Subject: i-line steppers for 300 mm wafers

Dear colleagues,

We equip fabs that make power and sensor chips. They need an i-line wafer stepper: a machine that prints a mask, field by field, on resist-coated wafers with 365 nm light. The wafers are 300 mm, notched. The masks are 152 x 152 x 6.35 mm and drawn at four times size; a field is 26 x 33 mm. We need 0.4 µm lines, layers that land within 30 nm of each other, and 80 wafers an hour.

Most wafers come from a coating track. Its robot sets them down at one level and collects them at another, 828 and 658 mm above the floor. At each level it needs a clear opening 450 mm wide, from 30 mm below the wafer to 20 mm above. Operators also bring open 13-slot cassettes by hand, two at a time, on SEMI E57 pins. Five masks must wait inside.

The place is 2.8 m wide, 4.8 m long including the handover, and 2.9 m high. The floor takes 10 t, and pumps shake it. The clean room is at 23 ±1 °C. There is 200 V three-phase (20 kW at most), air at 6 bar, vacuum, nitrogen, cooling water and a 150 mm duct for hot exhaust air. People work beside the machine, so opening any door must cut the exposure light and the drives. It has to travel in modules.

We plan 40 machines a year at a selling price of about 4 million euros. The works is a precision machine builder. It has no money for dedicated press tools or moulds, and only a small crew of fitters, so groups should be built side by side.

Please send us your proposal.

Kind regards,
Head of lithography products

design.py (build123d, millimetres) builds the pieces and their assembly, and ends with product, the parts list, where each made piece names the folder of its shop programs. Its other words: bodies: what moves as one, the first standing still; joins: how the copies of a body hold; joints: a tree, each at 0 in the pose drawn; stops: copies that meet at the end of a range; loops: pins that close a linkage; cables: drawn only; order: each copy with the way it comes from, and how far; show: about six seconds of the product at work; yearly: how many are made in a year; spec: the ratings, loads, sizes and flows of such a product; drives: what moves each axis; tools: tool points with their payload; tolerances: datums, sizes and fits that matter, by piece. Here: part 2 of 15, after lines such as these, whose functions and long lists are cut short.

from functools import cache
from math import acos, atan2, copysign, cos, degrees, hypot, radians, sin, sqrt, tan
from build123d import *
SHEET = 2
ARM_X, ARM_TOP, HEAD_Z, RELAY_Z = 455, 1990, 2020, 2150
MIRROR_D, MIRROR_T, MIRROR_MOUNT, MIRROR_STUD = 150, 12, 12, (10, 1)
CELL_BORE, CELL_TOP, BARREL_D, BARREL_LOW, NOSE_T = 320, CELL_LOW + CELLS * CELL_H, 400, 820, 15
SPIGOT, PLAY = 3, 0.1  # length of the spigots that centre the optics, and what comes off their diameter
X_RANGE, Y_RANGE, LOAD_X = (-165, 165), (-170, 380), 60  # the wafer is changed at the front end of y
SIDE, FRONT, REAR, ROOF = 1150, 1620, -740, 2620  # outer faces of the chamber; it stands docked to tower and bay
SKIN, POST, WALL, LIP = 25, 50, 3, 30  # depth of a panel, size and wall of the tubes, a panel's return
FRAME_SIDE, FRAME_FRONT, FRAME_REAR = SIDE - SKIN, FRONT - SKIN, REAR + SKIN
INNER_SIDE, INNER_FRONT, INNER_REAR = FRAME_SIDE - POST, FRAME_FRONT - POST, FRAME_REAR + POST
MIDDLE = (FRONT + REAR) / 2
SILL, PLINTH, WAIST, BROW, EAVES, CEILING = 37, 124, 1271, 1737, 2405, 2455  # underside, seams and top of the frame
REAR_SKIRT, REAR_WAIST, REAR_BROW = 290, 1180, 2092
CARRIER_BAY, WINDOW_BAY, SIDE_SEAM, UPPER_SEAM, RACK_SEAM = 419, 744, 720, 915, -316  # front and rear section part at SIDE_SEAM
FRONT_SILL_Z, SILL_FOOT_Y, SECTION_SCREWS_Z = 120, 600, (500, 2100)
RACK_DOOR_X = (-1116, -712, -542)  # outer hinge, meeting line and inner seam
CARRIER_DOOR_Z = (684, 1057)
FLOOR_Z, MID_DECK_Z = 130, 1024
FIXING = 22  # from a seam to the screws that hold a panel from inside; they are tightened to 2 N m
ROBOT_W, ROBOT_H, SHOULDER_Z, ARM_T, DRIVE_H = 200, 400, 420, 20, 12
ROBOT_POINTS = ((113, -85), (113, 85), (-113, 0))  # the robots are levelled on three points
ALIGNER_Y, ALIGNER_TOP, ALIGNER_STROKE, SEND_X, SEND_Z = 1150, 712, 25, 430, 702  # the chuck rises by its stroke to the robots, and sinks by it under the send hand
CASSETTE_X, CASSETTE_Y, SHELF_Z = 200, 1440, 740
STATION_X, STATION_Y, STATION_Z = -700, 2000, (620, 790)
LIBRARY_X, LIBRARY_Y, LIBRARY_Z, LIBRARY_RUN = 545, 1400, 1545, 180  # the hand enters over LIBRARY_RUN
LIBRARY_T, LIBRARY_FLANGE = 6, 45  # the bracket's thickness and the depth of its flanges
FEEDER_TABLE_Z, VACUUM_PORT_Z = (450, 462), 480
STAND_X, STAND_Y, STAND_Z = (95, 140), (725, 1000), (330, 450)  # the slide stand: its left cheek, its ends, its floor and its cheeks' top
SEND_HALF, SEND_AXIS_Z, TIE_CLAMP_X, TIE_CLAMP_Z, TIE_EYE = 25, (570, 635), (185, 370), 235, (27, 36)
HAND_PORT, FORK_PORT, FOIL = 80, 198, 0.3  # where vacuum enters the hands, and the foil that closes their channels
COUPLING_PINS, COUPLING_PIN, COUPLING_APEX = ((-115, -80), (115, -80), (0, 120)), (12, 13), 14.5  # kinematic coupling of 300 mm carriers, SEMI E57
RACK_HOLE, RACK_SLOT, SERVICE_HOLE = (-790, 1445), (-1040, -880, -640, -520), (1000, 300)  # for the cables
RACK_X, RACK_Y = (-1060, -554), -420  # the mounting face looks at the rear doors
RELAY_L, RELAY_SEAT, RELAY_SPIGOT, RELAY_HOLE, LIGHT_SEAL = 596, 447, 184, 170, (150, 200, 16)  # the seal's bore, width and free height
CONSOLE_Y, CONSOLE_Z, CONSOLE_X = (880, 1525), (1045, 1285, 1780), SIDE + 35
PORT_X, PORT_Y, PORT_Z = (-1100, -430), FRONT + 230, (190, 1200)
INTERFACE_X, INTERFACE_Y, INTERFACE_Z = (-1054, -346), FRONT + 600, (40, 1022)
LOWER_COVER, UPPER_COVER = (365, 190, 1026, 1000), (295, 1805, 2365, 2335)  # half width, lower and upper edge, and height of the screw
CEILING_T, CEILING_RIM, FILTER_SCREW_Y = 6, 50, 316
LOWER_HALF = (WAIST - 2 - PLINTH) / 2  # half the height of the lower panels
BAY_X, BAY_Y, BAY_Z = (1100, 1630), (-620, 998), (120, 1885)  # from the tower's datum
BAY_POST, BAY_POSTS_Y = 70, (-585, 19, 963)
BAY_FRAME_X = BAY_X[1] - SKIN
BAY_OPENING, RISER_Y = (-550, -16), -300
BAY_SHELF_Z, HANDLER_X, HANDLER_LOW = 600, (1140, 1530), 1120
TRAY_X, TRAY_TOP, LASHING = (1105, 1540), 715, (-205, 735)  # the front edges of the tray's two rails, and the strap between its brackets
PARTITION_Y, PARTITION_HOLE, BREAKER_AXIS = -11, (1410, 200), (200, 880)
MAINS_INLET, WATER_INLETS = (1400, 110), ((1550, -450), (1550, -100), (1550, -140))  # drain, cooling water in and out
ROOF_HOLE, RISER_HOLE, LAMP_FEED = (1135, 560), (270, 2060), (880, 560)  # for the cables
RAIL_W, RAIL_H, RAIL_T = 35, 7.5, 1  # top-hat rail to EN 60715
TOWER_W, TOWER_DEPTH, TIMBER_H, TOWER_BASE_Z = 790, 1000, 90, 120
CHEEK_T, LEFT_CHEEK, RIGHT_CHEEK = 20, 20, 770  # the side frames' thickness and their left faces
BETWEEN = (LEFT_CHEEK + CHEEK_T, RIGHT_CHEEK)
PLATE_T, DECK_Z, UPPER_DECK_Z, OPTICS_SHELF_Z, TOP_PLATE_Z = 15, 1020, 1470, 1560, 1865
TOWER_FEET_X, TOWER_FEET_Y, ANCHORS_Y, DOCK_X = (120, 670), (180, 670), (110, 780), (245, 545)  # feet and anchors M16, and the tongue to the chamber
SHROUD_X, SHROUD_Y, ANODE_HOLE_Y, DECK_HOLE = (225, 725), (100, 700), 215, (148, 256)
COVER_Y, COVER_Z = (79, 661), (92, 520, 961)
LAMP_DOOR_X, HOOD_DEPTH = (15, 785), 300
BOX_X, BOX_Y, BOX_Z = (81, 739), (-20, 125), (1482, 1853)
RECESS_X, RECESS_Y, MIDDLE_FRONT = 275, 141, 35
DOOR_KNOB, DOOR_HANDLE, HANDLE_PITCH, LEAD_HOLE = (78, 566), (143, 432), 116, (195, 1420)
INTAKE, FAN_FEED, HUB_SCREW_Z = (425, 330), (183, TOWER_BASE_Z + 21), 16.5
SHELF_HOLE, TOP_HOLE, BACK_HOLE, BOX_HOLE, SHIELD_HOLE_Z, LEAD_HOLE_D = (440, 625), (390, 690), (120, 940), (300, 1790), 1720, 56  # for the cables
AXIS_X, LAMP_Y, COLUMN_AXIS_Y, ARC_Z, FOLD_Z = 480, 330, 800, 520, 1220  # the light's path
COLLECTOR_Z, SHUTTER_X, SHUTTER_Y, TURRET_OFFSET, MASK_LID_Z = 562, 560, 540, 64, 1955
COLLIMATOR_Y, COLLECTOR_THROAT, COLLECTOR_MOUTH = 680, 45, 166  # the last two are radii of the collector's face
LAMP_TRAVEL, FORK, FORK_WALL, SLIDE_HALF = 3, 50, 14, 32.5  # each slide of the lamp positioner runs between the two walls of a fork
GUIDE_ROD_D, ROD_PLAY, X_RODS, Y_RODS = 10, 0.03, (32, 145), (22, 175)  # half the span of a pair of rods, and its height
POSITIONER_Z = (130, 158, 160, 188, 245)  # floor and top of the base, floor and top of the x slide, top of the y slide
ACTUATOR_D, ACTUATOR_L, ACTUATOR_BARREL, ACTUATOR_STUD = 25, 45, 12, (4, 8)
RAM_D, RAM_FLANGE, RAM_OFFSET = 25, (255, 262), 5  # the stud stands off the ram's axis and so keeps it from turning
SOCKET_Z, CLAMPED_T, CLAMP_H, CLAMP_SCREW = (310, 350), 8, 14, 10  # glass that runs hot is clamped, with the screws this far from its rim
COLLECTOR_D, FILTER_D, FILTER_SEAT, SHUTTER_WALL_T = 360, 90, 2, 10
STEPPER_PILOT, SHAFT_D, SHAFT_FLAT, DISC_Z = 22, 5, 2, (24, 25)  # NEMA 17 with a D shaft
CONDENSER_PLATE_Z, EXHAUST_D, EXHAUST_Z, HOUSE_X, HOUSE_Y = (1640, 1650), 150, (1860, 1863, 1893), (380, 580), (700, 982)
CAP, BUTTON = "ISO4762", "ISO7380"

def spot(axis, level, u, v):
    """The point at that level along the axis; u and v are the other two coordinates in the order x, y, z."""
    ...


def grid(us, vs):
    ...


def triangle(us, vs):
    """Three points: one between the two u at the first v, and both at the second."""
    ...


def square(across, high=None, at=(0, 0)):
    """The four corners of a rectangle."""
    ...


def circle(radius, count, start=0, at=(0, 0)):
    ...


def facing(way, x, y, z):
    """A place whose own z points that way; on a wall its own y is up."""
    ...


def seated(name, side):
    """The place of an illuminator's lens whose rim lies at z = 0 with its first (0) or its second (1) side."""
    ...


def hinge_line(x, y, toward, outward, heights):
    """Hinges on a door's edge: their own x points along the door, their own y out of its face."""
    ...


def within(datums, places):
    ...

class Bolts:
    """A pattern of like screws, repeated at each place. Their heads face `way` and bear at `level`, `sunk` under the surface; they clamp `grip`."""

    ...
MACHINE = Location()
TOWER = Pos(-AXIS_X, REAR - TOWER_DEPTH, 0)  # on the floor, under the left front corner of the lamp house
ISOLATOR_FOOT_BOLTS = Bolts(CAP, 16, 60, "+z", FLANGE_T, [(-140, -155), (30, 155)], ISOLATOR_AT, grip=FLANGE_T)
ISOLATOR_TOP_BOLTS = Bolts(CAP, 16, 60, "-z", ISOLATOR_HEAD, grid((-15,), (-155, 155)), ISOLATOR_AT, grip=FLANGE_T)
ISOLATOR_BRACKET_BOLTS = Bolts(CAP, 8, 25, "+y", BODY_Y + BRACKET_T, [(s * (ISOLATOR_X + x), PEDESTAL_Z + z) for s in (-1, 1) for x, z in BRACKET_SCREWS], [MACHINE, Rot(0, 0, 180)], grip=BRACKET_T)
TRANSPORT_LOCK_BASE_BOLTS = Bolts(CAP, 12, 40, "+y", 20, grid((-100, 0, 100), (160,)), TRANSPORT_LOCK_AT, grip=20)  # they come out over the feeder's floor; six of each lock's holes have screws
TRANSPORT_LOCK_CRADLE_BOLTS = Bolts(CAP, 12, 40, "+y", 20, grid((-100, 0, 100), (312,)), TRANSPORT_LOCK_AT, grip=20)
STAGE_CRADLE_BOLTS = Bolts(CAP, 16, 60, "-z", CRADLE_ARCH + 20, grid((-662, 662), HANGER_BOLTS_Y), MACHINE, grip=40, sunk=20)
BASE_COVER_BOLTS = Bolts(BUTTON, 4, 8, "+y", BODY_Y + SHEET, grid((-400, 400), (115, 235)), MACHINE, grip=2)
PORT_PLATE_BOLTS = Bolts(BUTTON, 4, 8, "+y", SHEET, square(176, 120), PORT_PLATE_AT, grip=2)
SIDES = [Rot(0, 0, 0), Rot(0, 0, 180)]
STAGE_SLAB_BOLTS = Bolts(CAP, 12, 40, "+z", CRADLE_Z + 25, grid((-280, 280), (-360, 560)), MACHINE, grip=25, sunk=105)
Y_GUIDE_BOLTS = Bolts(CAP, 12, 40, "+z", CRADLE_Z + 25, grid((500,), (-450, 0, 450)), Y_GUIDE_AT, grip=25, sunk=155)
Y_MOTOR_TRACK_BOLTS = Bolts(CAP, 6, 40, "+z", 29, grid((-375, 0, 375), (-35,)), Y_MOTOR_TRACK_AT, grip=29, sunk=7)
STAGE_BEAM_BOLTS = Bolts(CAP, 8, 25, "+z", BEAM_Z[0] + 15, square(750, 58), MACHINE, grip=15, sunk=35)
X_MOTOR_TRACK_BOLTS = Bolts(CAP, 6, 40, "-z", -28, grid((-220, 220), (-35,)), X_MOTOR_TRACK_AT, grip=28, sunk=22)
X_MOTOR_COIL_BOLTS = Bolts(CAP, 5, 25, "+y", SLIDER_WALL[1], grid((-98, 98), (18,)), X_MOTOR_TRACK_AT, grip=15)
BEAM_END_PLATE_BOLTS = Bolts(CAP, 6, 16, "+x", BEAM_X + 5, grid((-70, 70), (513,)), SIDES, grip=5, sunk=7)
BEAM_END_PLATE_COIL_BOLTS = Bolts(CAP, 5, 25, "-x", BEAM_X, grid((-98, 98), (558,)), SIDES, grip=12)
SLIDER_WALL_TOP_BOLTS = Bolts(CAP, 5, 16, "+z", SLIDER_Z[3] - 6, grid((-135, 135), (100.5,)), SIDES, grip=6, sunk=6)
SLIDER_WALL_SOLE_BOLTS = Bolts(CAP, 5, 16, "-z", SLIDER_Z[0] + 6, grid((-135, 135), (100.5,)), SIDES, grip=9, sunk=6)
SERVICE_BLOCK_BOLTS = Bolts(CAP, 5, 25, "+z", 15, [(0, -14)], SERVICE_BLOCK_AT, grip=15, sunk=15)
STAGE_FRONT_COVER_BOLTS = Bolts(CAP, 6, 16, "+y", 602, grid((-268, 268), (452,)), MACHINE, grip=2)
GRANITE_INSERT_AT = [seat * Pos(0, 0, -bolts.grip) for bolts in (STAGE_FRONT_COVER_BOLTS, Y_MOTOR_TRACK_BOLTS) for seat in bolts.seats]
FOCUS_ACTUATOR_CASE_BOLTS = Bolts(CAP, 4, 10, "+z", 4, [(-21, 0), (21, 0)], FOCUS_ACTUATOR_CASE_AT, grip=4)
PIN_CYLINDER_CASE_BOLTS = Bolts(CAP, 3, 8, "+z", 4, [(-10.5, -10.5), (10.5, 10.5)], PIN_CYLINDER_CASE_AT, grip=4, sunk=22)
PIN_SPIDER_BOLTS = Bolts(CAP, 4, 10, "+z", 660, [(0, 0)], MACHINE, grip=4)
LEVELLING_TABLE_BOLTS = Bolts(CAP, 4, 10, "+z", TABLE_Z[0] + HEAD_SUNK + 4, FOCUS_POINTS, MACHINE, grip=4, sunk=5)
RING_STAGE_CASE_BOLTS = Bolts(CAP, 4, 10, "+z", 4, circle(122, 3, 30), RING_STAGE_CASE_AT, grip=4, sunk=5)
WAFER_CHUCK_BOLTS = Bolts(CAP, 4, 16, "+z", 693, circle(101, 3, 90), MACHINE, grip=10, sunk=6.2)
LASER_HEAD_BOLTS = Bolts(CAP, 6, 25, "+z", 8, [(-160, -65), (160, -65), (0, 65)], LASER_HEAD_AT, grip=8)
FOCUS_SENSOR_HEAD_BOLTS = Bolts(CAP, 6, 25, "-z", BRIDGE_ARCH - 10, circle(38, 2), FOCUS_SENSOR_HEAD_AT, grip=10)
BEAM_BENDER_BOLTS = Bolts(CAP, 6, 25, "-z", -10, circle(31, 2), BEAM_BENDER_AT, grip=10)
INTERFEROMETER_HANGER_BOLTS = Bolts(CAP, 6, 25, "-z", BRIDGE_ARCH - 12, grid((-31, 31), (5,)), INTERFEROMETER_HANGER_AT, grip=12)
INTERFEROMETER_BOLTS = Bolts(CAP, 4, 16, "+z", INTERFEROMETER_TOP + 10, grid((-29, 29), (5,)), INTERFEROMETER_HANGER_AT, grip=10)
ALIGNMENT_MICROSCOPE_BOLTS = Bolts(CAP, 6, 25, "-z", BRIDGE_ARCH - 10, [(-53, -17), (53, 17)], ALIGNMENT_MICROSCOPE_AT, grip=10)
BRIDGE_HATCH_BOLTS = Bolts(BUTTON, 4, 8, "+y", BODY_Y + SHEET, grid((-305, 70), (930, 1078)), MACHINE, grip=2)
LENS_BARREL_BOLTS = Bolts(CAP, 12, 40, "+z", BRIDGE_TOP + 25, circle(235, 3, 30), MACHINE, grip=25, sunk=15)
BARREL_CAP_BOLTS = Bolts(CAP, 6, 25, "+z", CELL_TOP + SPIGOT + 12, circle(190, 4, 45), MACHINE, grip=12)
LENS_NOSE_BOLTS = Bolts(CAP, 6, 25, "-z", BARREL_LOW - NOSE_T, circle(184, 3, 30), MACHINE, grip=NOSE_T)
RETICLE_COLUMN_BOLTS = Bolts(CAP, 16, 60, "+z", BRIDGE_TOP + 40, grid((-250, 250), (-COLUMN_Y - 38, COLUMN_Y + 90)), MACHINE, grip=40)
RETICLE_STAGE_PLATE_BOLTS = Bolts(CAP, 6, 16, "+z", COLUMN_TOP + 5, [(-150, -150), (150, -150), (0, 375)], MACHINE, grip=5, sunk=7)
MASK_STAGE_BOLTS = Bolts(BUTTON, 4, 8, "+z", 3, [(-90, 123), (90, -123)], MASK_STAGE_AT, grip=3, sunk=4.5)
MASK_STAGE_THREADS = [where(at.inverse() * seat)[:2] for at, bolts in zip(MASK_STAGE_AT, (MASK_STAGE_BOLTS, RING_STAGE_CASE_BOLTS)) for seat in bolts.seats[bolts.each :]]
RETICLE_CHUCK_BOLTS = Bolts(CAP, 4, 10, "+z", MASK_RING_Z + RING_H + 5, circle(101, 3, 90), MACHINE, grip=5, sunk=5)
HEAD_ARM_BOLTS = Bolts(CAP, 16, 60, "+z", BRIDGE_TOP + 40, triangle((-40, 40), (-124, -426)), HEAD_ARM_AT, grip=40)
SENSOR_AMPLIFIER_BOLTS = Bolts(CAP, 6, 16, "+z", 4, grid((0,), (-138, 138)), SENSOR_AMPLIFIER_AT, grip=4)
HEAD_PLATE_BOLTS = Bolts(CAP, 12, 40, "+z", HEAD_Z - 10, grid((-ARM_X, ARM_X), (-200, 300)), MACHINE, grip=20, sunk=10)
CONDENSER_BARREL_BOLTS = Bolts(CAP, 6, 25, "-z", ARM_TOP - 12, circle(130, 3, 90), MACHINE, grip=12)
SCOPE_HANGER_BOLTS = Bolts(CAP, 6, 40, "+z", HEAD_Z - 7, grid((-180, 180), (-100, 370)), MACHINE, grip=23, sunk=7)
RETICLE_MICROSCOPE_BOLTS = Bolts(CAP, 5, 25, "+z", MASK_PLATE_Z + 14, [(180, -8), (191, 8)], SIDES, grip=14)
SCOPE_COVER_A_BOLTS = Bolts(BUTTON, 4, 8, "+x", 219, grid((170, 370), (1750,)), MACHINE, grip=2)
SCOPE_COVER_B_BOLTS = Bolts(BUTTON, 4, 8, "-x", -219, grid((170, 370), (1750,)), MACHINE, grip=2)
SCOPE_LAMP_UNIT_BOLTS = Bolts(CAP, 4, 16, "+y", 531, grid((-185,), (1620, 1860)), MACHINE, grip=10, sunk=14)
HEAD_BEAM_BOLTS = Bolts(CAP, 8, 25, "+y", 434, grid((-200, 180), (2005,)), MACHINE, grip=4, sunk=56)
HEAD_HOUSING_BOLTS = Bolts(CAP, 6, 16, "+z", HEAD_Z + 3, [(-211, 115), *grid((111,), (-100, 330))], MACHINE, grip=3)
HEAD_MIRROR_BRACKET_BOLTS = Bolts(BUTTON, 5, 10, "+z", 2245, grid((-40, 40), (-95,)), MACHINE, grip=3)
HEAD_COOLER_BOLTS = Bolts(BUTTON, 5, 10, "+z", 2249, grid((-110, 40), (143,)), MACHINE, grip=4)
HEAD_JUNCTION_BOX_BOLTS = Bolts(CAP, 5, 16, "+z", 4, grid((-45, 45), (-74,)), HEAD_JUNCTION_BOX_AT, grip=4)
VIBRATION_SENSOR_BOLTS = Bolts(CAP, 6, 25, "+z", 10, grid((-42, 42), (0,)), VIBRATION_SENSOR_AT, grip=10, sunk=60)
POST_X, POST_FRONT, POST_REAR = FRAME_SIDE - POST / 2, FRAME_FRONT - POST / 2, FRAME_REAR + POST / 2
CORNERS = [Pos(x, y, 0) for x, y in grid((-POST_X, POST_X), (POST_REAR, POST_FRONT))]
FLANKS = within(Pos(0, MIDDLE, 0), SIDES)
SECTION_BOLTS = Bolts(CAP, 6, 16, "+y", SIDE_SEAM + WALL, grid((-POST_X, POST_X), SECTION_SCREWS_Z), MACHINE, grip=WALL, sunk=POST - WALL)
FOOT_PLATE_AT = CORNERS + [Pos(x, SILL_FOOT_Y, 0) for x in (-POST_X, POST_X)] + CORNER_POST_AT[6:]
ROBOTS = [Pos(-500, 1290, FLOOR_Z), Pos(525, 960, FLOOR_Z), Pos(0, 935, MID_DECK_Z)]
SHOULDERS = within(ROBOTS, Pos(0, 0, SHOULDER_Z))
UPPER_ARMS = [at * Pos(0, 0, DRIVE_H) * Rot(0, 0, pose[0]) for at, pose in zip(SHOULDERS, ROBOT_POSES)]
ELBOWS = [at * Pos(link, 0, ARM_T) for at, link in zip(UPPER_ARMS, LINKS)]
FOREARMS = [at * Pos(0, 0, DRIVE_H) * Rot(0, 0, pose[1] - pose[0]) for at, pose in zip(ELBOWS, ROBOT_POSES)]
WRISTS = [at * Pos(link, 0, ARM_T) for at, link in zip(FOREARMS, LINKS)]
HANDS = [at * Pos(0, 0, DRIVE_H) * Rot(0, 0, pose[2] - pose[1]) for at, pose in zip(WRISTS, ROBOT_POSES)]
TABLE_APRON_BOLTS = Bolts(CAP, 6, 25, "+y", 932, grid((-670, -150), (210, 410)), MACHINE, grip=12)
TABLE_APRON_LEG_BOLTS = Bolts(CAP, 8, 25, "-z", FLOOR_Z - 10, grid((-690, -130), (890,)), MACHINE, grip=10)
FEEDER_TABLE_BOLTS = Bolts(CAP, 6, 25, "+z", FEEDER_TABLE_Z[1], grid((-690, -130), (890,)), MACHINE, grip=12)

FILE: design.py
TABLE_GUARD_BOLTS = Bolts(BUTTON, 4, 8, "+z", FEEDER_TABLE_Z[1] + SHEET, grid((-87,), (880, 1060)), MACHINE, grip=2)
VACUUM_UNIT_BOLTS = Bolts(CAP, 6, 16, "+z", FEEDER_TABLE_Z[1] + 3, [(-660, 945), (-148, 948)], MACHINE, grip=3)
ROBOT_CONTROLLER_BOLTS = Bolts(CAP, 6, 16, "+z", FLOOR_Z + 3, [(940, 820), (745, 1120)], MACHINE, grip=3)
ALIGNER_HOUSING_AT = [Pos(LOAD_X, ALIGNER_Y, 0)]
MOUNTING_FOOT_AT = [ROBOTS[2], ALIGNER_HOUSING_AT[0] * Pos(0, 0, FLOOR_Z) * Rot(0, 0, 90)]
ALIGNER_FOOT_BOLTS = Bolts(CAP, 8, 25, "+z", 12, ROBOT_POINTS, MOUNTING_FOOT_AT[1], grip=12)
ALIGNER_SPINDLE_CASE_BOLTS = Bolts(CAP, 5, 16, "+z", 576, circle(48, 3), ALIGNER_HOUSING_AT, grip=8)
ALIGNER_CHUCK_BOLTS = Bolts(CAP, 5, 16, "+z", ALIGNER_TOP - 7, [(0, 0)], ALIGNER_HOUSING_AT, grip=5, sunk=7)
NOTCH_SENSOR_BOLTS = Bolts(CAP, 5, 16, "+z", 574, grid((-165,), (-24, 24)), ALIGNER_HOUSING_AT, grip=6)
SLIDE_STAND_BOLTS = Bolts(CAP, 8, 25, "-z", FLOOR_Z - 10, grid((109, 438), (800, 950)), MACHINE, grip=10)
SEND_AXIS_BODY_BOLTS = Bolts(CAP, 6, 40, "-z", SEND_AXIS_Z[0] - 20, grid((SEND_X - 16, SEND_X + 16), (1040, 1220))[:3], MACHINE, grip=20)
TIE_CLAMP_AT = [facing("-y", x, STAND_Y[0], TIE_CLAMP_Z) * side for x, side in zip(TIE_CLAMP_X, SIDES)] + within(TOWER, [Pos(1490, y, BAY_SHELF_Z + WALL) for y in (-235, -297)])
STAND_CLAMP_BOLTS = Bolts(CAP, 6, 16, "+z", 6, [(-10, 0)], TIE_CLAMP_AT[:2], grip=6)
SEND_ARM_BOLTS = Bolts(CAP, 5, 25, "+z", SEND_Z, grid((SEND_X,), (1470, 1510)), MACHINE, grip=10)
SEND_FORK_AT = [Pos(LOAD_X, ALIGNER_Y, SEND_Z)]
SEND_FORK_BOLTS = Bolts(BUTTON, 4, 8, "+z", 3, [(-20, FORK_PORT + 10), (20, FORK_PORT - 10)], SEND_FORK_AT, grip=3)
CARRIER_SHELF_A_BOLTS = Bolts(CAP, 6, 16, "-x", CARRIER_BAY - 29, grid((POST_FRONT,), (SHELF_Z + 30, SHELF_Z + 90)), MACHINE, grip=4)
CARRIER_SHELF_B_BOLTS = Bolts(CAP, 6, 16, "+x", 29 - CARRIER_BAY, grid((POST_FRONT,), (SHELF_Z + 30, SHELF_Z + 90)), MACHINE, grip=4)
CARRIER_STATIONS = [Pos(x, CASSETTE_Y, SHELF_Z) for x in (CASSETTE_X, -CASSETTE_X)]
WAFER_CASSETTE_AT = CARRIER_STATIONS[:1]
COUPLING_PIN_AT = within(CARRIER_STATIONS, [Pos(x, y, 0) for x, y in COUPLING_PINS])
LIBRARY_BRACKET_BOLTS = Bolts(CAP, 6, 16, "-y", INNER_FRONT - LIBRARY_T, grid((LIBRARY_X - 75, LIBRARY_X + 75), (WAIST + 35,)), MACHINE, grip=LIBRARY_T)
LIBRARY_COMB_AT = within(Pos(LIBRARY_X, LIBRARY_Y, LIBRARY_Z), SIDES)
LIBRARY_COMB_BOLTS = Bolts(CAP, 5, 16, "-z", -LIBRARY_T, grid((86,), (-55, 55)), LIBRARY_COMB_AT, grip=LIBRARY_T)
WAFER_ROBOTS, RETICLE_ROBOT = ROBOTS[:2], ROBOTS[2:]
WAFER_ROBOT_BASE_BOLTS = Bolts(CAP, 8, 25, "+z", 12, [(-45, 82), (45, 82), (0, -82)], WAFER_ROBOTS, grip=12)
WAFER_ROBOT_LINK_AT = UPPER_ARMS[:2] + FOREARMS[:2]
WAFER_ROBOT_WRIST_AT = HANDS[:2]
WAFER_HAND_AT = HANDS[:2]
WAFER_HAND_BOLTS = Bolts(BUTTON, 4, 8, "+z", 13, grid((95,), (-20, 20)), WAFER_HAND_AT, grip=3)
ROBOT_FOOT_BOLTS = Bolts(CAP, 8, 25, "+z", 12, ROBOT_POINTS, RETICLE_ROBOT, grip=12)
LIFT_AXIS_BODY_BOLTS = Bolts(CAP, 5, 16, "-x", -87, grid((0,), (50, 360)), RETICLE_ROBOT, grip=7, sunk=5)
ROBOT_COLUMN_BOLTS = Bolts(CAP, 5, 16, "+x", -36, grid((0,), (44, 84)), RETICLE_ROBOT, grip=4, sunk=76)
COLUMN_CAP_AT = SHOULDERS[2:]
ROBOT_LID_BOLTS = Bolts(CAP, 5, 16, "+z", ROBOT_H + 8, grid((-86,), (-40, 40)), RETICLE_ROBOT, grip=8)
JOINT_DRIVE_CASE_AT = [SHOULDERS[2], ELBOWS[2], WRISTS[2]]
JOINT_DRIVE_CASE_BOLTS = Bolts(CAP, 3, 8, "+z", 3, circle(33.5, 3), JOINT_DRIVE_CASE_AT, grip=3)
JOINT_DRIVE_OUTPUT_AT = [UPPER_ARMS[2], FOREARMS[2], HANDS[2]]
JOINT_DRIVE_OUTPUT_BOLTS = Bolts(CAP, 4, 10, "+z", 5, circle(17, 3, 60), JOINT_DRIVE_OUTPUT_AT, grip=5, sunk=15)
ROBOT_LINK_AT = [UPPER_ARMS[2], FOREARMS[2]]
HAND_HOLDER_AT = HANDS[2:]
DOCKING_STRAP_AT = [Pos(x, 0, FLOOR_Z) for x in (-998, 998)]
DOCKING_STRAP_BODY_BOLTS = Bolts(CAP, 8, 25, "+z", 0, [(0, 636)], DOCKING_STRAP_AT, grip=4)
DOCKING_STRAP_FLOOR_BOLTS = Bolts(CAP, 8, 25, "+z", 4, [(0, 785)], DOCKING_STRAP_AT, grip=4)
RETICLE_HAND_AT = HANDS[2:]
RETICLE_HAND_BOLTS = Bolts(CAP, 4, 16, "+z", 16, grid((95,), (-20, 20)), RETICLE_HAND_AT, grip=6)
TUBE_FITTING_AT = [facing("-y", 0, 2 - BARREL_D / 2, CELL_TOP + SPIGOT + 6), facing("-x", LOAD_X - 40, ALIGNER_Y + FORK_PORT, SEND_Z - 5), HANDS[2] * facing("+y", HAND_PORT, 35, 5)]

# ---------------------------------------------------------------- Places and screws: control rack
RELAY_TUBE_AT = [facing("-y", 0, -153, RELAY_Z)]
RELAY_TUBE_BOLTS = Bolts(CAP, 5, 16, "+z", 10, circle(103, 3, 90), RELAY_TUBE_AT, grip=10)
SECOND_RELAY_LENS_AT = within(RELAY_TUBE_AT, Pos(0, 0, RELAY_SEAT) * seated("Second relay lens", 0))
RACK_TRAY_BOLTS = Bolts(CAP, 6, 16, "+y", INNER_REAR + 3, triangle((-960, -620), (1205, 2065)), MACHINE, grip=3)
SERVO_AMPLIFIER_AT = [Pos(-880, RACK_Y, 1890)]
SERVO_AMPLIFIER_BOLTS = Bolts(BUTTON, 5, 10, "-y", -3, square(252, 184), SERVO_AMPLIFIER_AT, grip=3)
CARD_CAGE_AT = [Pos(-800, RACK_Y, 1620)]
CARD_CAGE_BOLTS = Bolts(CAP, 6, 16, "-y", -3, square(460, 190), CARD_CAGE_AT, grip=3)
POWER_SUPPLY_AT = [Pos(-630, RACK_Y, 1890) * Rot(0, 90, 0), Pos(-650, RACK_Y, 1360), TOWER * Pos(620, BOX_Y[1] - SHEET, 1600)]
POWER_SUPPLY_BOLTS = Bolts(BUTTON, 4, 8, "-y", -2, grid((-86, 86), (0,)), POWER_SUPPLY_AT, grip=2)
VALVE_ISLAND_AT = [Pos(-910, RACK_Y, 1360)]
VALVE_ISLAND_BOLTS = Bolts(CAP, 5, 25, "-y", -18, grid((-108, 108), (0,)), VALVE_ISLAND_AT, grip=18, sunk=12)
SERVICE_GROMMET_AT = [facing("-y", *spot("y", REAR, *SERVICE_HOLE))] + within(TOWER, [facing("-x", BAY_X[0] - SHEET, *LAMP_FEED), facing("+y", *spot("y", PARTITION_Y, *PARTITION_HOLE)), facing("+y", *spot("y", SHROUD_Y[1] + SHEET, *BACK_HOLE))])

# ---------------------------------------------------------------- Places and screws: chamber skin, in-line port and doors
SIDE_DOORS = [Pos(0, 0, PLINTH + LOWER_HALF) * Rot(0, a, 0) for a in (0, 180)]
LOWER_FRONT = within(Pos(0, (SIDE_SEAM + FRAME_FRONT - SKIN) / 2, 0), SIDES)
LOWER_REAR = within(Pos(0, -360, 0), SIDE_DOORS)
UPPER_FRONT = within(Pos(0, (UPPER_SEAM + FRAME_FRONT - SKIN) / 2, 0), SIDES)
UPPER_REAR = within([Pos(0, y, 0) for y in (-326, 501)], SIDES)
LOWER_FRONT_SIDE_PANEL_BOLTS = Bolts(CAP, 5, 60, "-x", INNER_SIDE, [(-280, WAIST - FIXING), (280, WAIST - FIXING), (110, FRONT_SILL_Z + FIXING)], LOWER_FRONT, grip=50)
UPPER_FRONT_SIDE_PANEL_BOLTS = Bolts(CAP, 5, 60, "-x", INNER_SIDE, [(-150, WAIST + FIXING), (150, WAIST + FIXING), (0, EAVES - FIXING)], UPPER_FRONT, grip=50)
PORT_PANEL_BOLTS = Bolts(CAP, 5, 60, "-y", INNER_FRONT, [(-980, WAIST - FIXING), (-520, WAIST - FIXING), (-840, PLINTH + 20)], MACHINE, grip=50)
LOWER_REAR_PANEL_BOLTS = Bolts(BUTTON, 5, 10, "-y", FRAME_REAR - SHEET, triangle((-250, 1040), (PLINTH + 20, REAR_WAIST - FIXING)), MACHINE, grip=2, sunk=23)
UPPER_REAR_PANEL_BOLTS = Bolts(BUTTON, 5, 10, "-y", FRAME_REAR - SHEET, triangle((-250, 1040), (REAR_WAIST + FIXING, EAVES - FIXING)), MACHINE, grip=2, sunk=23)
CEILING_PLATE_BOLTS = Bolts(BUTTON, 5, 10, "+z", CEILING + CEILING_T, grid((-POST_X, POST_X), (580,)), FLANKS, grip=CEILING_T)  # the plenum's air presses the plates on the frame
FASCIA = [(1, EAVES + 45), (1, EAVES + 4), (SKIN + 4, EAVES + 4), (SKIN + 4, ROOF - 3), (-25, ROOF - 3)]  # section, from the frame's face
FASCIA_BEND, FASCIA_END, FASCIA_SEAM = 4, SIDE + 2.5, 191.5
LONG_FRONT_FASCIA_BOLTS = Bolts(CAP, 5, 60, "-y", INNER_FRONT, grid((-960, -480, 0), (EAVES + FIXING,)), MACHINE, grip=50)
SHORT_FRONT_FASCIA_BOLTS = Bolts(CAP, 5, 60, "-y", INNER_FRONT, grid((340, 900), (EAVES + FIXING,)), MACHINE, grip=50)
FASCIA_AT = [Pos(FRAME_SIDE, MIDDLE, 0) * Rot(0, 0, -90), Pos(-FRAME_SIDE, MIDDLE, 0) * Rot(0, 0, 90)]
FASCIA_BOLTS = Bolts(CAP, 5, 60, "-y", -POST, grid((-900, 900), (EAVES + FIXING,)), FASCIA_AT, grip=50)
VENTED_FRONT_PANEL_BOLTS = Bolts(CAP, 5, 60, "-y", INNER_FRONT, triangle((820, 1020), (WAIST + FIXING, EAVES - FIXING)), MACHINE, grip=50)
PLAIN_FRONT_PANEL_BOLTS = Bolts(CAP, 5, 60, "-y", INNER_FRONT, triangle((-820, -1020), (WAIST + FIXING, EAVES - FIXING)), MACHINE, grip=50)
NAME_PANEL_BOLTS = Bolts(CAP, 5, 60, "-y", INNER_FRONT, triangle((-660, 660), (BROW + FIXING, EAVES - FIXING)), MACHINE, grip=50)
VENT_FILTER_AT = [Pos(x, FRONT - SHEET, 1995) for x in (624, 870)]
WINDOW_PANEL_BOLTS = Bolts(CAP, 5, 60, "-y", INNER_FRONT, triangle((-660, 280), (WAIST + FIXING, BROW - FIXING)), MACHINE, grip=50)
STOP_BUTTON_AT = [facing("+y", 258, FRONT, 1468), TOWER * facing("-y", 1220, BAY_Y[0] - SHEET, 1400), facing("-y", -910, REAR, 1060)]  # those by lamp door and rack
GREEN_PANEL_BOLTS = Bolts(CAP, 5, 60, "-y", INNER_FRONT, grid((-220, 220), (CARRIER_DOOR_Z[1] + 2 + FIXING, WAIST - FIXING))[::3], MACHINE, grip=50)
KICK_PANEL_BOLTS = Bolts(CAP, 5, 60, "-y", INNER_FRONT, triangle((-378, 378), (PLINTH + 20, CARRIER_DOOR_Z[0] - 2 - FIXING)), MACHINE, grip=50)
PORT_HOOD_BOLTS = Bolts(BUTTON, 5, 10, "-y", FRONT - SHEET, [(PORT_X[0] + 55, 820), *grid((PORT_X[1] - 40,), (490, 1150))], MACHINE, grip=2)
PORT_LID_AT = [Pos(0, 0, PORT_Z[1]), Pos(0, 0, PORT_Z[0] - SHEET)]
PULL_HANDLE_AT = [facing("+z", sum(PORT_X) / 2, FRONT + 130, PORT_Z[1] + SHEET) * Rot(0, 0, 90), TOWER * facing("-y", *spot("y", 0, *DOOR_HANDLE))]
PULL_HANDLE_BOLTS = Bolts(BUTTON, 5, 10, "-z", -SHEET, circle(HANDLE_PITCH / 2, 2, 90), PULL_HANDLE_AT, grip=2)
INTERFACE_FEET = grid((INTERFACE_X[0] + 50, INTERFACE_X[1] - 50), (PORT_Y + 50, INTERFACE_Y - 50))
BAY_FEET = grid((BAY_X[0] + 35, BAY_X[1] - SKIN - 35), BAY_POSTS_Y)
LEVELLING_FOOT_AT = CORNERS + [Pos(x, y, 0) for x, y in INTERFACE_FEET] + within(TOWER, [Pos(x, y, 0) for x, y in BAY_FEET + grid(TOWER_FEET_X, TOWER_FEET_Y)]) + FOOT_PLATE_AT[4:]
STATION_SHELF_AT = [Pos(0, 0, z) for z in STATION_Z]
INTERFACE_BACK_BOLTS = Bolts(BUTTON, 5, 10, "-y", PORT_Y - SHEET, [(-900, 520), (-540, 960)], MACHINE, grip=2)
LOWER_SERVICE_COVER_BOLTS = Bolts(BUTTON, 5, 10, "+x", SIDE + SHEET, [(0, LOWER_COVER[3])], LOWER_FRONT, grip=2)
BRACE_HOLES = grid((-400, -376, 376, 400), (255, 1000))  # M5, for the braces that the feeder travels with
UPPER_SERVICE_COVER_BOLTS = Bolts(BUTTON, 5, 10, "+x", SIDE + SHEET, [(0, UPPER_COVER[3])], UPPER_FRONT, grip=2)
LOWER_REAR_SIDE_PANEL_BOLTS = Bolts(BUTTON, 5, 10, "+x", FRAME_SIDE + SHEET, [*grid((-270, 270), (LOWER_HALF - 20,)), (0, 20 - LOWER_HALF)], LOWER_REAR, grip=2, sunk=23)
UPPER_REAR_SIDE_PANEL_BOLTS = Bolts(BUTTON, 5, 10, "+x", FRAME_SIDE + SHEET, [*grid((-300, 300), (WAIST + FIXING,)), (0, EAVES - FIXING)], UPPER_REAR, grip=2, sunk=23)
CEILING_FILTER_AT = within(FLANKS, Pos(0, 600, CEILING + CEILING_T))
CEILING_FILTER_BOLTS = Bolts(BUTTON, 5, 10, "+z", 3, grid((0,), (-FILTER_SCREW_Y, FILTER_SCREW_Y)), CEILING_FILTER_AT, grip=3)
REAR_FASCIA_BOLTS = Bolts(CAP, 5, 60, "+y", INNER_REAR, grid((-700, 700), (EAVES + FIXING,)), MACHINE, grip=50)
ROOF_SHEET_BOLTS = Bolts(BUTTON, 4, 8, "+z", ROOF, grid((-FRAME_SIDE, FRAME_SIDE), (60,)) + grid((-900, 900), (FRAME_FRONT - MIDDLE,)), FLANKS, grip=2)
GAUGE_PANEL_BOLTS = Bolts(BUTTON, 5, 10, "-y", FRAME_REAR - SHEET, grid((-525,), (PLINTH + 20, REAR_WAIST - FIXING)), MACHINE, grip=2, sunk=23)
REAR_CORNER_PANEL_BOLTS = Bolts(BUTTON, 5, 10, "-y", FRAME_REAR - SHEET, triangle((-1050, -760), (PLINTH + 20, REAR_WAIST - FIXING)), MACHINE, grip=2, sunk=23)
REAR_SKIRT_BOLTS = Bolts(BUTTON, 4, 8, "+z", REAR_SKIRT + SHEET, grid((-1040, -740), (REAR + SKIN / 2,)), MACHINE, grip=2)
RACK_HEAD_PANEL_BOLTS = Bolts(BUTTON, 5, 10, "-y", FRAME_REAR - SHEET, grid((-1050, -570), (REAR_BROW + FIXING, EAVES - FIXING))[::3], MACHINE, grip=2, sunk=23)
NARROW_HEAD_PANEL_BOLTS = Bolts(BUTTON, 5, 10, "-y", FRAME_REAR - SHEET, [(-514, REAR_BROW + FIXING), (-360, EAVES - FIXING)], MACHINE, grip=2, sunk=23)
RACK_FILLER_PANEL_BOLTS = Bolts(BUTTON, 5, 10, "-y", FRAME_REAR - SHEET, grid((-430,), (REAR_WAIST + FIXING, REAR_BROW - FIXING)), MACHINE, grip=2, sunk=23)
DOOR_HINGES = {
    "feeder door": hinge_line(SIDE - 5, FRONT, "-x", "+y", (330, 1050)),
    "left carrier door": hinge_line(CARRIER_BAY - 6, FRONT, "-x", "+y", (760, 980)),
    "right carrier door": hinge_line(6 - CARRIER_BAY, FRONT, "+x", "+y", (760, 980)),
    "reticle door": hinge_line(WINDOW_BAY - 6, FRONT, "-x", "+y", (1380, 1630)),
    "left side door": hinge_line(SIDE, SIDE_SEAM - 6, "-y", "+x", (330, 1050)),
    "right side door": hinge_line(-SIDE, SIDE_SEAM - 6, "-y", "-x", (330, 1050)),
    "outer rack door": hinge_line(RACK_DOOR_X[0], REAR, "+x", "-y", (1330, 1950)),
    "inner rack door": hinge_line(RACK_DOOR_X[2] - 6, REAR, "-x", "-y", (1330, 1950)),
    "power door": within(TOWER, hinge_line(BAY_X[1], 944, "-y", "+x", (300, 950))),
    "lamp door": within(TOWER, hinge_line(LAMP_DOOR_X[1], 0, "-x", "-y", (260, 880))),
}
HINGES = [at for line in DOOR_HINGES.values() for at in line]
CARRIER_DOOR_AT = [Pos(s * (CARRIER_BAY - 4) / 2, 0, 0) for s in (1, -1)]
PANEL_LATCHES = within(LOWER_FRONT, [facing("+x", SIDE + SHEET, y, 965) for y in (-330, 330)]) + within(UPPER_FRONT, [facing("+x", SIDE + SHEET, y, 2030) for y in (-255, 255)])
FRONT_LATCHES = [facing("+y", 534, FRONT, 700), facing("+y", 437, FRONT, 1350) * Rot(0, 0, 90)]
DOOR_LATCHES = within(SIDE_DOORS, facing("+x", SIDE, 90, 0)) + [facing("-y", RACK_DOOR_X[1] + x, REAR, 1718) for x in (-50, 50)]
FLUSH_LATCH_AT = PANEL_LATCHES + FRONT_LATCHES + DOOR_LATCHES
FRONT_LOCKS = [facing("+y", x, FRAME_FRONT, z) for x, z in ((690, 1243), (60, 698), (-60, 698), (380, 1710))]
SIDE_LOCKS = [facing("+x", FRAME_SIDE, 80, 1243), facing("-x", -FRAME_SIDE, 80, 1243)]
RACK_LOCKS = [facing("-y", RACK_DOOR_X[1] + x, FRAME_REAR, 2065) for x in (-50, 50)]
DOOR_LOCK_AT = FRONT_LOCKS + SIDE_LOCKS + RACK_LOCKS + [TOWER * facing("+x", BAY_FRAME_X, 37, 700)]
KEY_LOCK_AT = [facing("+y", x, FRONT, z) for x, z in ((824, 1712), (-820, 1771), (478, 986), (478, 409))] + [TOWER * facing("-y", 329, BOX_Y[0], 1770)]
STATUS_DISPLAY_AT = [facing("+y", -622, FRONT, 1445)]
GAUGE_PAIR_AT = [facing("-y", -466, REAR, 862)]

# ---------------------------------------------------------------- Places and screws: console
CONSOLE_CASE_BOLTS = Bolts(BUTTON, 4, 8, "+x", SIDE + SHEET, grid((960, 1440), (1200, 1740)), MACHINE, grip=2)
CONSOLE_FACE_A_BOLTS = Bolts(BUTTON, 4, 8, "-y", CONSOLE_Y[0], grid((SIDE + 18,), (1340, 1720)), MACHINE, grip=2)
CONSOLE_FACE_B_BOLTS = Bolts(BUTTON, 4, 8, "+y", CONSOLE_Y[1], grid((SIDE + 18,), (1340, 1720)), MACHINE, grip=2)
TOUCH_SCREEN_AT = [facing("+x", CONSOLE_X, 1080, 1458)]
ALIGNMENT_MONITOR_AT = [facing("+x", CONSOLE_X, 1417, 1382)]
BUTTONS = grid((923, 996, 1061, 1139, 1197, 1363, 1478), (1643,)) + grid((1440, 1478), (1483, 1541)) + [(1381, 1483), (1364, 1520), (1364, 1558)]
CONSOLE_BUTTON_AT = [facing("+x", CONSOLE_X, y, z) for y, z in BUTTONS]
CONSOLE_KNOB_AT = [facing("+x", CONSOLE_X, y, 1643) for y in (1246, 1299, 1408)]
KEYBOARD_TRAY_BOLTS = Bolts(BUTTON, 4, 8, "+x", SIDE + 4, grid((920, 1200, 1485), (1112,)), MACHINE, grip=4)
VIDEO_SPLITTER_BOLTS = Bolts(CAP, 4, 16, "+x", SIDE + 10, grid((1030, 1335), (1190,)), MACHINE, grip=10, sunk=20)

# ---------------------------------------------------------------- Places and screws: service bay
BAY_POST_AT = within(TOWER, [Pos(x, y, 0) for x, y in BAY_FEET])
TRAY_CLAMP_BOLTS = Bolts(CAP, 6, 16, "+z", 6, [(-10, 0)], TIE_CLAMP_AT[2:], grip=6 + WALL)
CHILLER_BOLTS = Bolts(CAP, 6, 25, "+z", BAY_Z[0] + 10, [(1478, -470), (1228, -275)], TOWER, grip=10)
TRANSPORT_BRACKET_AT = within(TOWER, [Pos(x, 0, 0) for x in TRAY_X])
TRANSPORT_BRACKET_BOLTS = Bolts(CAP, 6, 16, "+z", TRAY_TOP + 6, grid((32,), (-145, -90)), TRANSPORT_BRACKET_AT, grip=6)
RAIL_END_BRACKET_BOLTS = Bolts(CAP, 6, 16, "+z", BAY_SHELF_Z + 4, grid((BAY_X[0] + 22,), (-85, -48)), TOWER, grip=4)

HANDLER_CASING_A_BOLTS = Bolts(BUTTON, 5, 10, "+y", BAY_OPENING[0] + SHEET, grid((1155,), (1200, 1720)), TOWER, grip=2)
HANDLER_CASING_B_BOLTS = Bolts(BUTTON, 5, 10, "-y", BAY_OPENING[1] - SHEET, grid((1155,), (1200, 1720)), TOWER, grip=2)
HANDLER_BACK_A_BOLTS = Bolts(BUTTON, 5, 10, "+y", BAY_OPENING[0] + SHEET, grid((1570,), (1200, 1720)), TOWER, grip=2)
HANDLER_BACK_B_BOLTS = Bolts(BUTTON, 5, 10, "-y", BAY_OPENING[1] - SHEET, grid((1570,), (1200, 1720)), TOWER, grip=2)
COOLING_COIL_BOLTS = Bolts(CAP, 6, 16, "+x", HANDLER_X[1] + SHEET, triangle((-480, -90), (1480, 1540)), TOWER, grip=2)
BLOWER_BOLTS = Bolts(CAP, 6, 16, "-z", BAY_Z[1] - 5, triangle((1470, 1545), (165, 395)), TOWER, grip=5)
POWER_PLATE_BOLTS = Bolts(CAP, 6, 16, "+x", 1173, [(BAY_POSTS_Y[2], 615), *grid(BAY_POSTS_Y[1:2], (240, 990))], TOWER, grip=3)
MAIN_BREAKER_AT, BREAKER_HANDLE_AT = ([TOWER * facing("+x", x, *BREAKER_AXIS)] for x in (1173, BAY_X[1]))
MAIN_BREAKER_BOLTS = Bolts(CAP, 4, 16, "+z", 10, grid((0,), (-60, 60)), MAIN_BREAKER_AT, grip=10, sunk=58)
CONTACTOR_AT = within(TOWER, [facing("+x", 1173, y, 880) for y in (330, 400)])
CONTACTOR_BOLTS = Bolts(CAP, 4, 10, "+z", 5, grid((0,), (-49, 49)), CONTACTOR_AT, grip=5)
TERMINAL_RAIL_AT = within(TOWER, [facing("+x", 1173, 400, 650)])
TERMINAL_RAIL_BOLTS = Bolts(BUTTON, 4, 8, "+z", RAIL_T, grid((-212, 212), (0,)), TERMINAL_RAIL_AT, grip=RAIL_T)
LAMP_SUPPLY_AT = within(TOWER, [facing("+x", 1173, 490, 385)])
LAMP_SUPPLY_BOLTS = Bolts(CAP, 6, 16, "+z", 3, square(456, 200), LAMP_SUPPLY_AT, grip=3)
BAY_VALVE_PANEL_BOLTS = Bolts(BUTTON, 4, 8, "-x", BAY_X[0] - SHEET, grid((41, 963), (160, 940)), TOWER, grip=2)
NEEDLE_VALVE_AT = within(TOWER, [facing("-x", BAY_X[0] - SHEET, 170, z) for z in (790, 840)])
BAY_DUCT_PANEL_BOLTS = Bolts(BUTTON, 4, 8, "-x", BAY_X[0] - SHEET, grid((41, 963), (1020, 1760)), TOWER, grip=2)
CHILLER_PANEL_BOLTS = Bolts(BUTTON, 5, 10, "+x", BAY_FRAME_X + SHEET, [(0, sum(BAY_Z) / 2), *grid((-585,), (BAY_Z[0] + 20, BAY_Z[1] - 20))], TOWER, grip=2, sunk=23)
BLOWER_PANEL_BOLTS = Bolts(BUTTON, 5, 10, "+x", BAY_FRAME_X + SHEET, [(38, 1500), *grid((963,), (1144, BAY_Z[1] - 20))], TOWER, grip=2, sunk=23)
CONNECTOR_PLATE_BOLTS = Bolts(BUTTON, 4, 8, "-x", BAY_X[0] - SHEET, [(175, 1990), (175, 2315), (435, 2150)], TOWER, grip=2)
SOCKETS = grid((225, 270, 315), (2285,)) + grid((225, 290, 335, 385), (2195,)) + grid((280, 335, 385), (2110,)) + grid((225, 320), (2020,))
MAINS_GLAND_AT = [TOWER * Pos(*MAINS_INLET, BAY_Z[0])]
WATER_COUPLING_AT = within(TOWER, [Pos(*inlet, BAY_Z[0]) for inlet in WATER_INLETS])
EARTH_STUDS = ((1470, 110, BAY_Z[0]), (LEFT_CHEEK, 618, 1420), (INNER_SIDE, -560, 110))  # bay, tower and chamber
EARTH_STUD_AT = [TOWER * facing("+z", *EARTH_STUDS[0]), TOWER * facing("-x", *EARTH_STUDS[1]), facing("-x", *EARTH_STUDS[2])]
HARNESS_SOCKET_AT = within(TOWER, [facing("-x", 1060, y, z) for y, z in SOCKETS] + [facing("-y", 486, BOX_Y[0], 1812) * Rot(0, 0, 90)])

# ---------------------------------------------------------------- Places and screws: illuminator tower
LAMP, COLUMN_AXIS = (AXIS_X, LAMP_Y), (AXIS_X, COLUMN_AXIS_Y)
TURRET = (AXIS_X + TURRET_OFFSET, COLUMN_AXIS_Y - TURRET_OFFSET)
LAMP_AXIS = [TOWER * Pos(*LAMP, 0)]
TIMBER_BLOCK_AT = within(TOWER, [Pos(x, y, 0) for x, y in grid((-15, 585), (-90, 745))])
TOWER_BASE_BOLTS = Bolts(CAP, 6, 25, "-y", TOWER_DEPTH + SKIN - 20, grid((DOCK_X[0] + 65, DOCK_X[1] - 65), ((TIMBER_H + TOWER_BASE_Z) / 2,)), TOWER, grip=20)
CHEEK = [(25, TOWER_BASE_Z), (820, TOWER_BASE_Z), (820, 880, 30), (905, 1000, 30), (920, 1120, 10), (640, 1275, 10), (640, OPTICS_SHELF_Z - PLATE_T), (560, OPTICS_SHELF_Z - PLATE_T)]
CHEEK += [(560, UPPER_DECK_Z - PLATE_T), (145, UPPER_DECK_Z - PLATE_T), (145, DECK_Z - PLATE_T), (25, DECK_Z - PLATE_T)]
COVER_UPRIGHT_AT = within(TOWER, [Pos(0, COVER_Y[0], 0), Pos(0, COVER_Y[1] - 20, 0)])
COVER_RAIL_AT = within(TOWER, [Pos(0, 0, z) for z in (TOWER_BASE_Z, COVER_Z[1] - 16, COVER_Z[2] - 20)])
POSITIONER_BASE_BOLTS = Bolts(CAP, 6, 25, "+z", POSITIONER_Z[0], [(62, -38), (62, 38), (-62, 0)], LAMP_AXIS, grip=10)
X_ROD_HOLES, Y_ROD_HOLES = (grid((-half, half), (z,)) for half, z in (X_RODS, Y_RODS))
GUIDE_ROD_AT = within(LAMP_AXIS, [facing("-x", 0, y, z) for y, z in X_ROD_HOLES] + [facing("+y", x, 0, z) for x, z in Y_ROD_HOLES])
LAMP_ACTUATOR_AT = within(LAMP_AXIS, [facing("-x", FORK, 0, X_RODS[1]), facing("+y", 0, -FORK, Y_RODS[1]), facing("+z", 0, RAM_OFFSET, POSITIONER_Z[3])])
SLIDE_ACTUATOR_BOLTS = Bolts(CAP, 4, 10, "+y", (ACTUATOR_BARREL - PLAY) / 2 + 10, [(0, FORK_WALL / 2)], LAMP_ACTUATOR_AT[:2], grip=0)
RAM_ACTUATOR_BOLTS = Bolts(CAP, 5, 25, "+y", (ACTUATOR_BARREL - PLAY) / 2 + 25, [(0, FORK_WALL / 2)], LAMP_ACTUATOR_AT[2:], grip=0)
LAMP_INSULATOR_BOLTS = Bolts(CAP, 5, 16, "-z", RAM_FLANGE[0], circle(31, 3), LAMP_AXIS, grip=7)
LAMP_SOCKET_BOLTS = Bolts(CAP, 6, 25, "+z", SOCKET_Z[0] + 15, [(0, 0)], LAMP_AXIS, grip=15)
IGNITER_AT = within(TOWER, [Pos(170, 480, TOWER_BASE_Z)])
IGNITER_BOLTS = Bolts(CAP, 6, 16, "+z", 3, grid((0,), (-115, 115)), IGNITER_AT, grip=3)
COLLECTOR_PLATE_LEFT_BOLTS = Bolts(CAP, 6, 25, "-x", LEFT_CHEEK + 7, grid((70, 672), (COLLECTOR_Z - 6,)), TOWER, grip=13, sunk=7)
COLLECTOR_PLATE_RIGHT_BOLTS = Bolts(CAP, 6, 25, "+x", TOWER_W - 7, grid((70, 672), (COLLECTOR_Z - 6,)), TOWER, grip=13, sunk=7)
COLD_MIRROR_AT = within(TOWER, [Pos(*LAMP, FOLD_Z) * Rot(45, 0, 0)])
LINE_FILTER_AT = within(TOWER, [facing("+y", AXIS_X, SHUTTER_Y + SHUTTER_WALL_T, FOLD_Z)])
CLAMPED_GLASS = [(LAMP_AXIS[0] * Pos(0, 0, COLLECTOR_Z), COLLECTOR_D, 3), (COLD_MIRROR_AT[0], MIRROR_D, 3), (LINE_FILTER_AT[0], FILTER_D, 2)]
GLASS_CLAMP_AT = [at * Rot(0, 0, 90 + 360 * k / count) * Pos(d / 2, 0, 0) for at, d, count in CLAMPED_GLASS for k in range(count)]
GLASS_CLAMP_BOLTS = Bolts(CAP, 5, 25, "+z", CLAMP_H, [(CLAMP_SCREW, 0)], GLASS_CLAMP_AT, grip=CLAMP_H)
LAMP_SHROUD_BOLTS = Bolts(BUTTON, 4, 8, "+z", COLLECTOR_Z + SHEET, grid((SHROUD_X[0] - 18, SHROUD_X[1] + 18), (LAMP_Y,)), TOWER, grip=2)
SHROUD_SIDES = within(TOWER, [facing(way, x, SHROUD_Y[0] + 22, 790) for way, x in zip(("-x", "+x"), SHROUD_X)])
SHROUD_FRONT_BOLTS = Bolts(BUTTON, 4, 8, "+z", 1.5 * SHEET, [(0, 0)], SHROUD_SIDES, grip=2)
LAMP_THERMOSTAT_AT = [TOWER * facing("-x", SHROUD_X[0] - SHEET / 2, 400, 850)]
LAMP_THERMOSTAT_BOLTS = Bolts(BUTTON, 4, 8, "+z", 2, grid((-12.5, 12.5), (0,)), LAMP_THERMOSTAT_AT, grip=2)
LEG_BRACE_BOLTS = Bolts(CAP, 6, 25, "+x", BETWEEN[0] - 7, grid((780,), (340, 580, 820)), TOWER, grip=13, sunk=7)
DECK_LEFT_BOLTS = Bolts(CAP, 6, 25, "-x", LEFT_CHEEK + 7, grid((200, 820), (DECK_Z - 7.5,)), TOWER, grip=13, sunk=7)
DECK_RIGHT_BOLTS = Bolts(CAP, 6, 25, "+x", TOWER_W - 7, grid((200, 820), (DECK_Z - 7.5,)), TOWER, grip=13, sunk=7)
COLD_MIRROR_BRACKET_BOLTS = Bolts(CAP, 6, 16, "+z", DECK_Z + 5, grid((AXIS_X - 60, AXIS_X + 60), (184,)), TOWER, grip=5)
LOWER_MIRROR_BRACKET_BOLTS = Bolts(CAP, 6, 25, "+z", DECK_Z + 8, grid((AXIS_X - 40, AXIS_X + 40), (706,)), TOWER, grip=8)
FOLD_MIRROR_AT = [TOWER * Pos(*COLUMN_AXIS, FOLD_Z) * Rot(45, 0, 0), TOWER * Pos(*COLUMN_AXIS, RELAY_Z) * Rot(-135, 0, 0)]
SHUTTER_WALL_BOLTS = Bolts(CAP, 5, 25, "-z", DECK_Z - PLATE_T, grid((150, 735), (SHUTTER_Y + 5,)), TOWER, grip=15)
STEPPER_CASE_AT = within(TOWER, [facing("-y", SHUTTER_X, SHUTTER_Y + SHUTTER_WALL_T, FOLD_Z), facing("-z", *TURRET, CONDENSER_PLATE_Z[1])])
STEPPER_CASE_BOLTS = Bolts(CAP, 3, 8, "+z", 4, square(31)[::3], STEPPER_CASE_AT, grip=4, sunk=6)
DISC_HUB_SET_BOLTS = Bolts(CAP, 4, 16, "-y", -SHAFT_FLAT - 16, [(0, HUB_SCREW_Z)], STEPPER_CASE_AT, grip=0)
DISC_HUB_BOLTS = Bolts(CAP, 3, 8, "+z", 25, circle(9.5, 3, 90), STEPPER_CASE_AT, grip=1)
SHUTTER_BLADE_AT = STEPPER_CASE_AT[:1]
ZOOM_POST_BOLTS = Bolts(CAP, 5, 25, "-z", DECK_Z - PLATE_T, grid((616,), (770, 830)), TOWER, grip=15)
ZOOM_STAGE_BODY_BOLTS = Bolts(CAP, 5, 25, "+x", 622, grid((COLUMN_AXIS_Y,), (1338, 1510)), TOWER, grip=12)
ZOOM_ARM_BOLTS = Bolts(CAP, 4, 10, "-x", 576, grid((787, 813), (1405,)), TOWER, grip=4)
ILLUMINATOR_LENS_AT = within(TOWER, [facing("+y", AXIS_X, COLLIMATOR_Y, FOLD_Z), Pos(*COLUMN_AXIS, 1450)])
FIRST_CONDENSER_AT = [TOWER * facing("-z", *COLUMN_AXIS, CONDENSER_PLATE_Z[1]) * seated("First condenser", 0)]
SECOND_CONDENSER_AT = [TOWER * facing("-z", *COLUMN_AXIS, TOP_PLATE_Z - 10) * seated("Second condenser", 0)]
FIRST_RELAY_LENS_AT = [TOWER * facing("-z", *COLUMN_AXIS, MASK_LID_Z - 4) * seated("First relay lens", 0)]
BEAM_SHIELD_LEFT_BOLTS = Bolts(BUTTON, 4, 8, "+x", BETWEEN[0] + SHEET, [(620, 1500), (870, 1040)], TOWER, grip=2)
BEAM_SHIELD_RIGHT_BOLTS = Bolts(BUTTON, 4, 8, "-x", BETWEEN[1] - SHEET, [(620, 1500), (870, 1040)], TOWER, grip=2)
UPPER_DECK_BOLTS = Bolts(CAP, 6, 16, "+z", UPPER_DECK_Z - 7, grid((30, 780), (170, 540)), TOWER, grip=8, sunk=7)
HEAT_SINK_AT = within(TOWER, [Pos(*LAMP, UPPER_DECK_Z - PLATE_T)])
HEAT_SINK_BOLTS = Bolts(CAP, 5, 16, "+z", 9, [(-90, -77), (90, 77)], HEAT_SINK_AT, grip=9, sunk=6)
CORNER_BAR_BOLTS = Bolts(CAP, 6, 16, "+z", UPPER_DECK_Z - 7, [(775, MIDDLE_FRONT + 12)], TOWER, grip=8, sunk=7)
OPTICS_SHELF_BOLTS = Bolts(CAP, 6, 16, "+z", OPTICS_SHELF_Z - 7, grid((30, 780), (568, 584)), TOWER, grip=8, sunk=7)
STEP_COVER_BOLTS = Bolts(BUTTON, 4, 8, "-y", 558, grid((150, 650), (OPTICS_SHELF_Z - 7.5,)), TOWER, grip=2)
INTEGRATOR_HOLDER_AT = within(TOWER, [Pos(*COLUMN_AXIS, OPTICS_SHELF_Z)])
INTEGRATOR_HOLDER_BOLTS = Bolts(CAP, 5, 25, "+z", 17, [(-48, -48), (48, 48)], INTEGRATOR_HOLDER_AT, grip=17, sunk=33)
TURRET_PILLARS = ((400, 660), (400, 860), (665, 865))
TURRET_PILLAR_AT = within(TOWER, [Pos(x, y, OPTICS_SHELF_Z) for x, y in TURRET_PILLARS])
TURRET_PILLAR_BOLTS = Bolts(CAP, 6, 25, "+z", 90, [(0, 0)], TURRET_PILLAR_AT, grip=10)
APERTURE_TURRET_AT = STEPPER_CASE_AT[1:]
DOSE_SENSOR_BOLTS = Bolts(CAP, 4, 16, "+z", TOP_PLATE_Z + 10, grid((402,), (785, 815)), TOWER, grip=10, sunk=8)
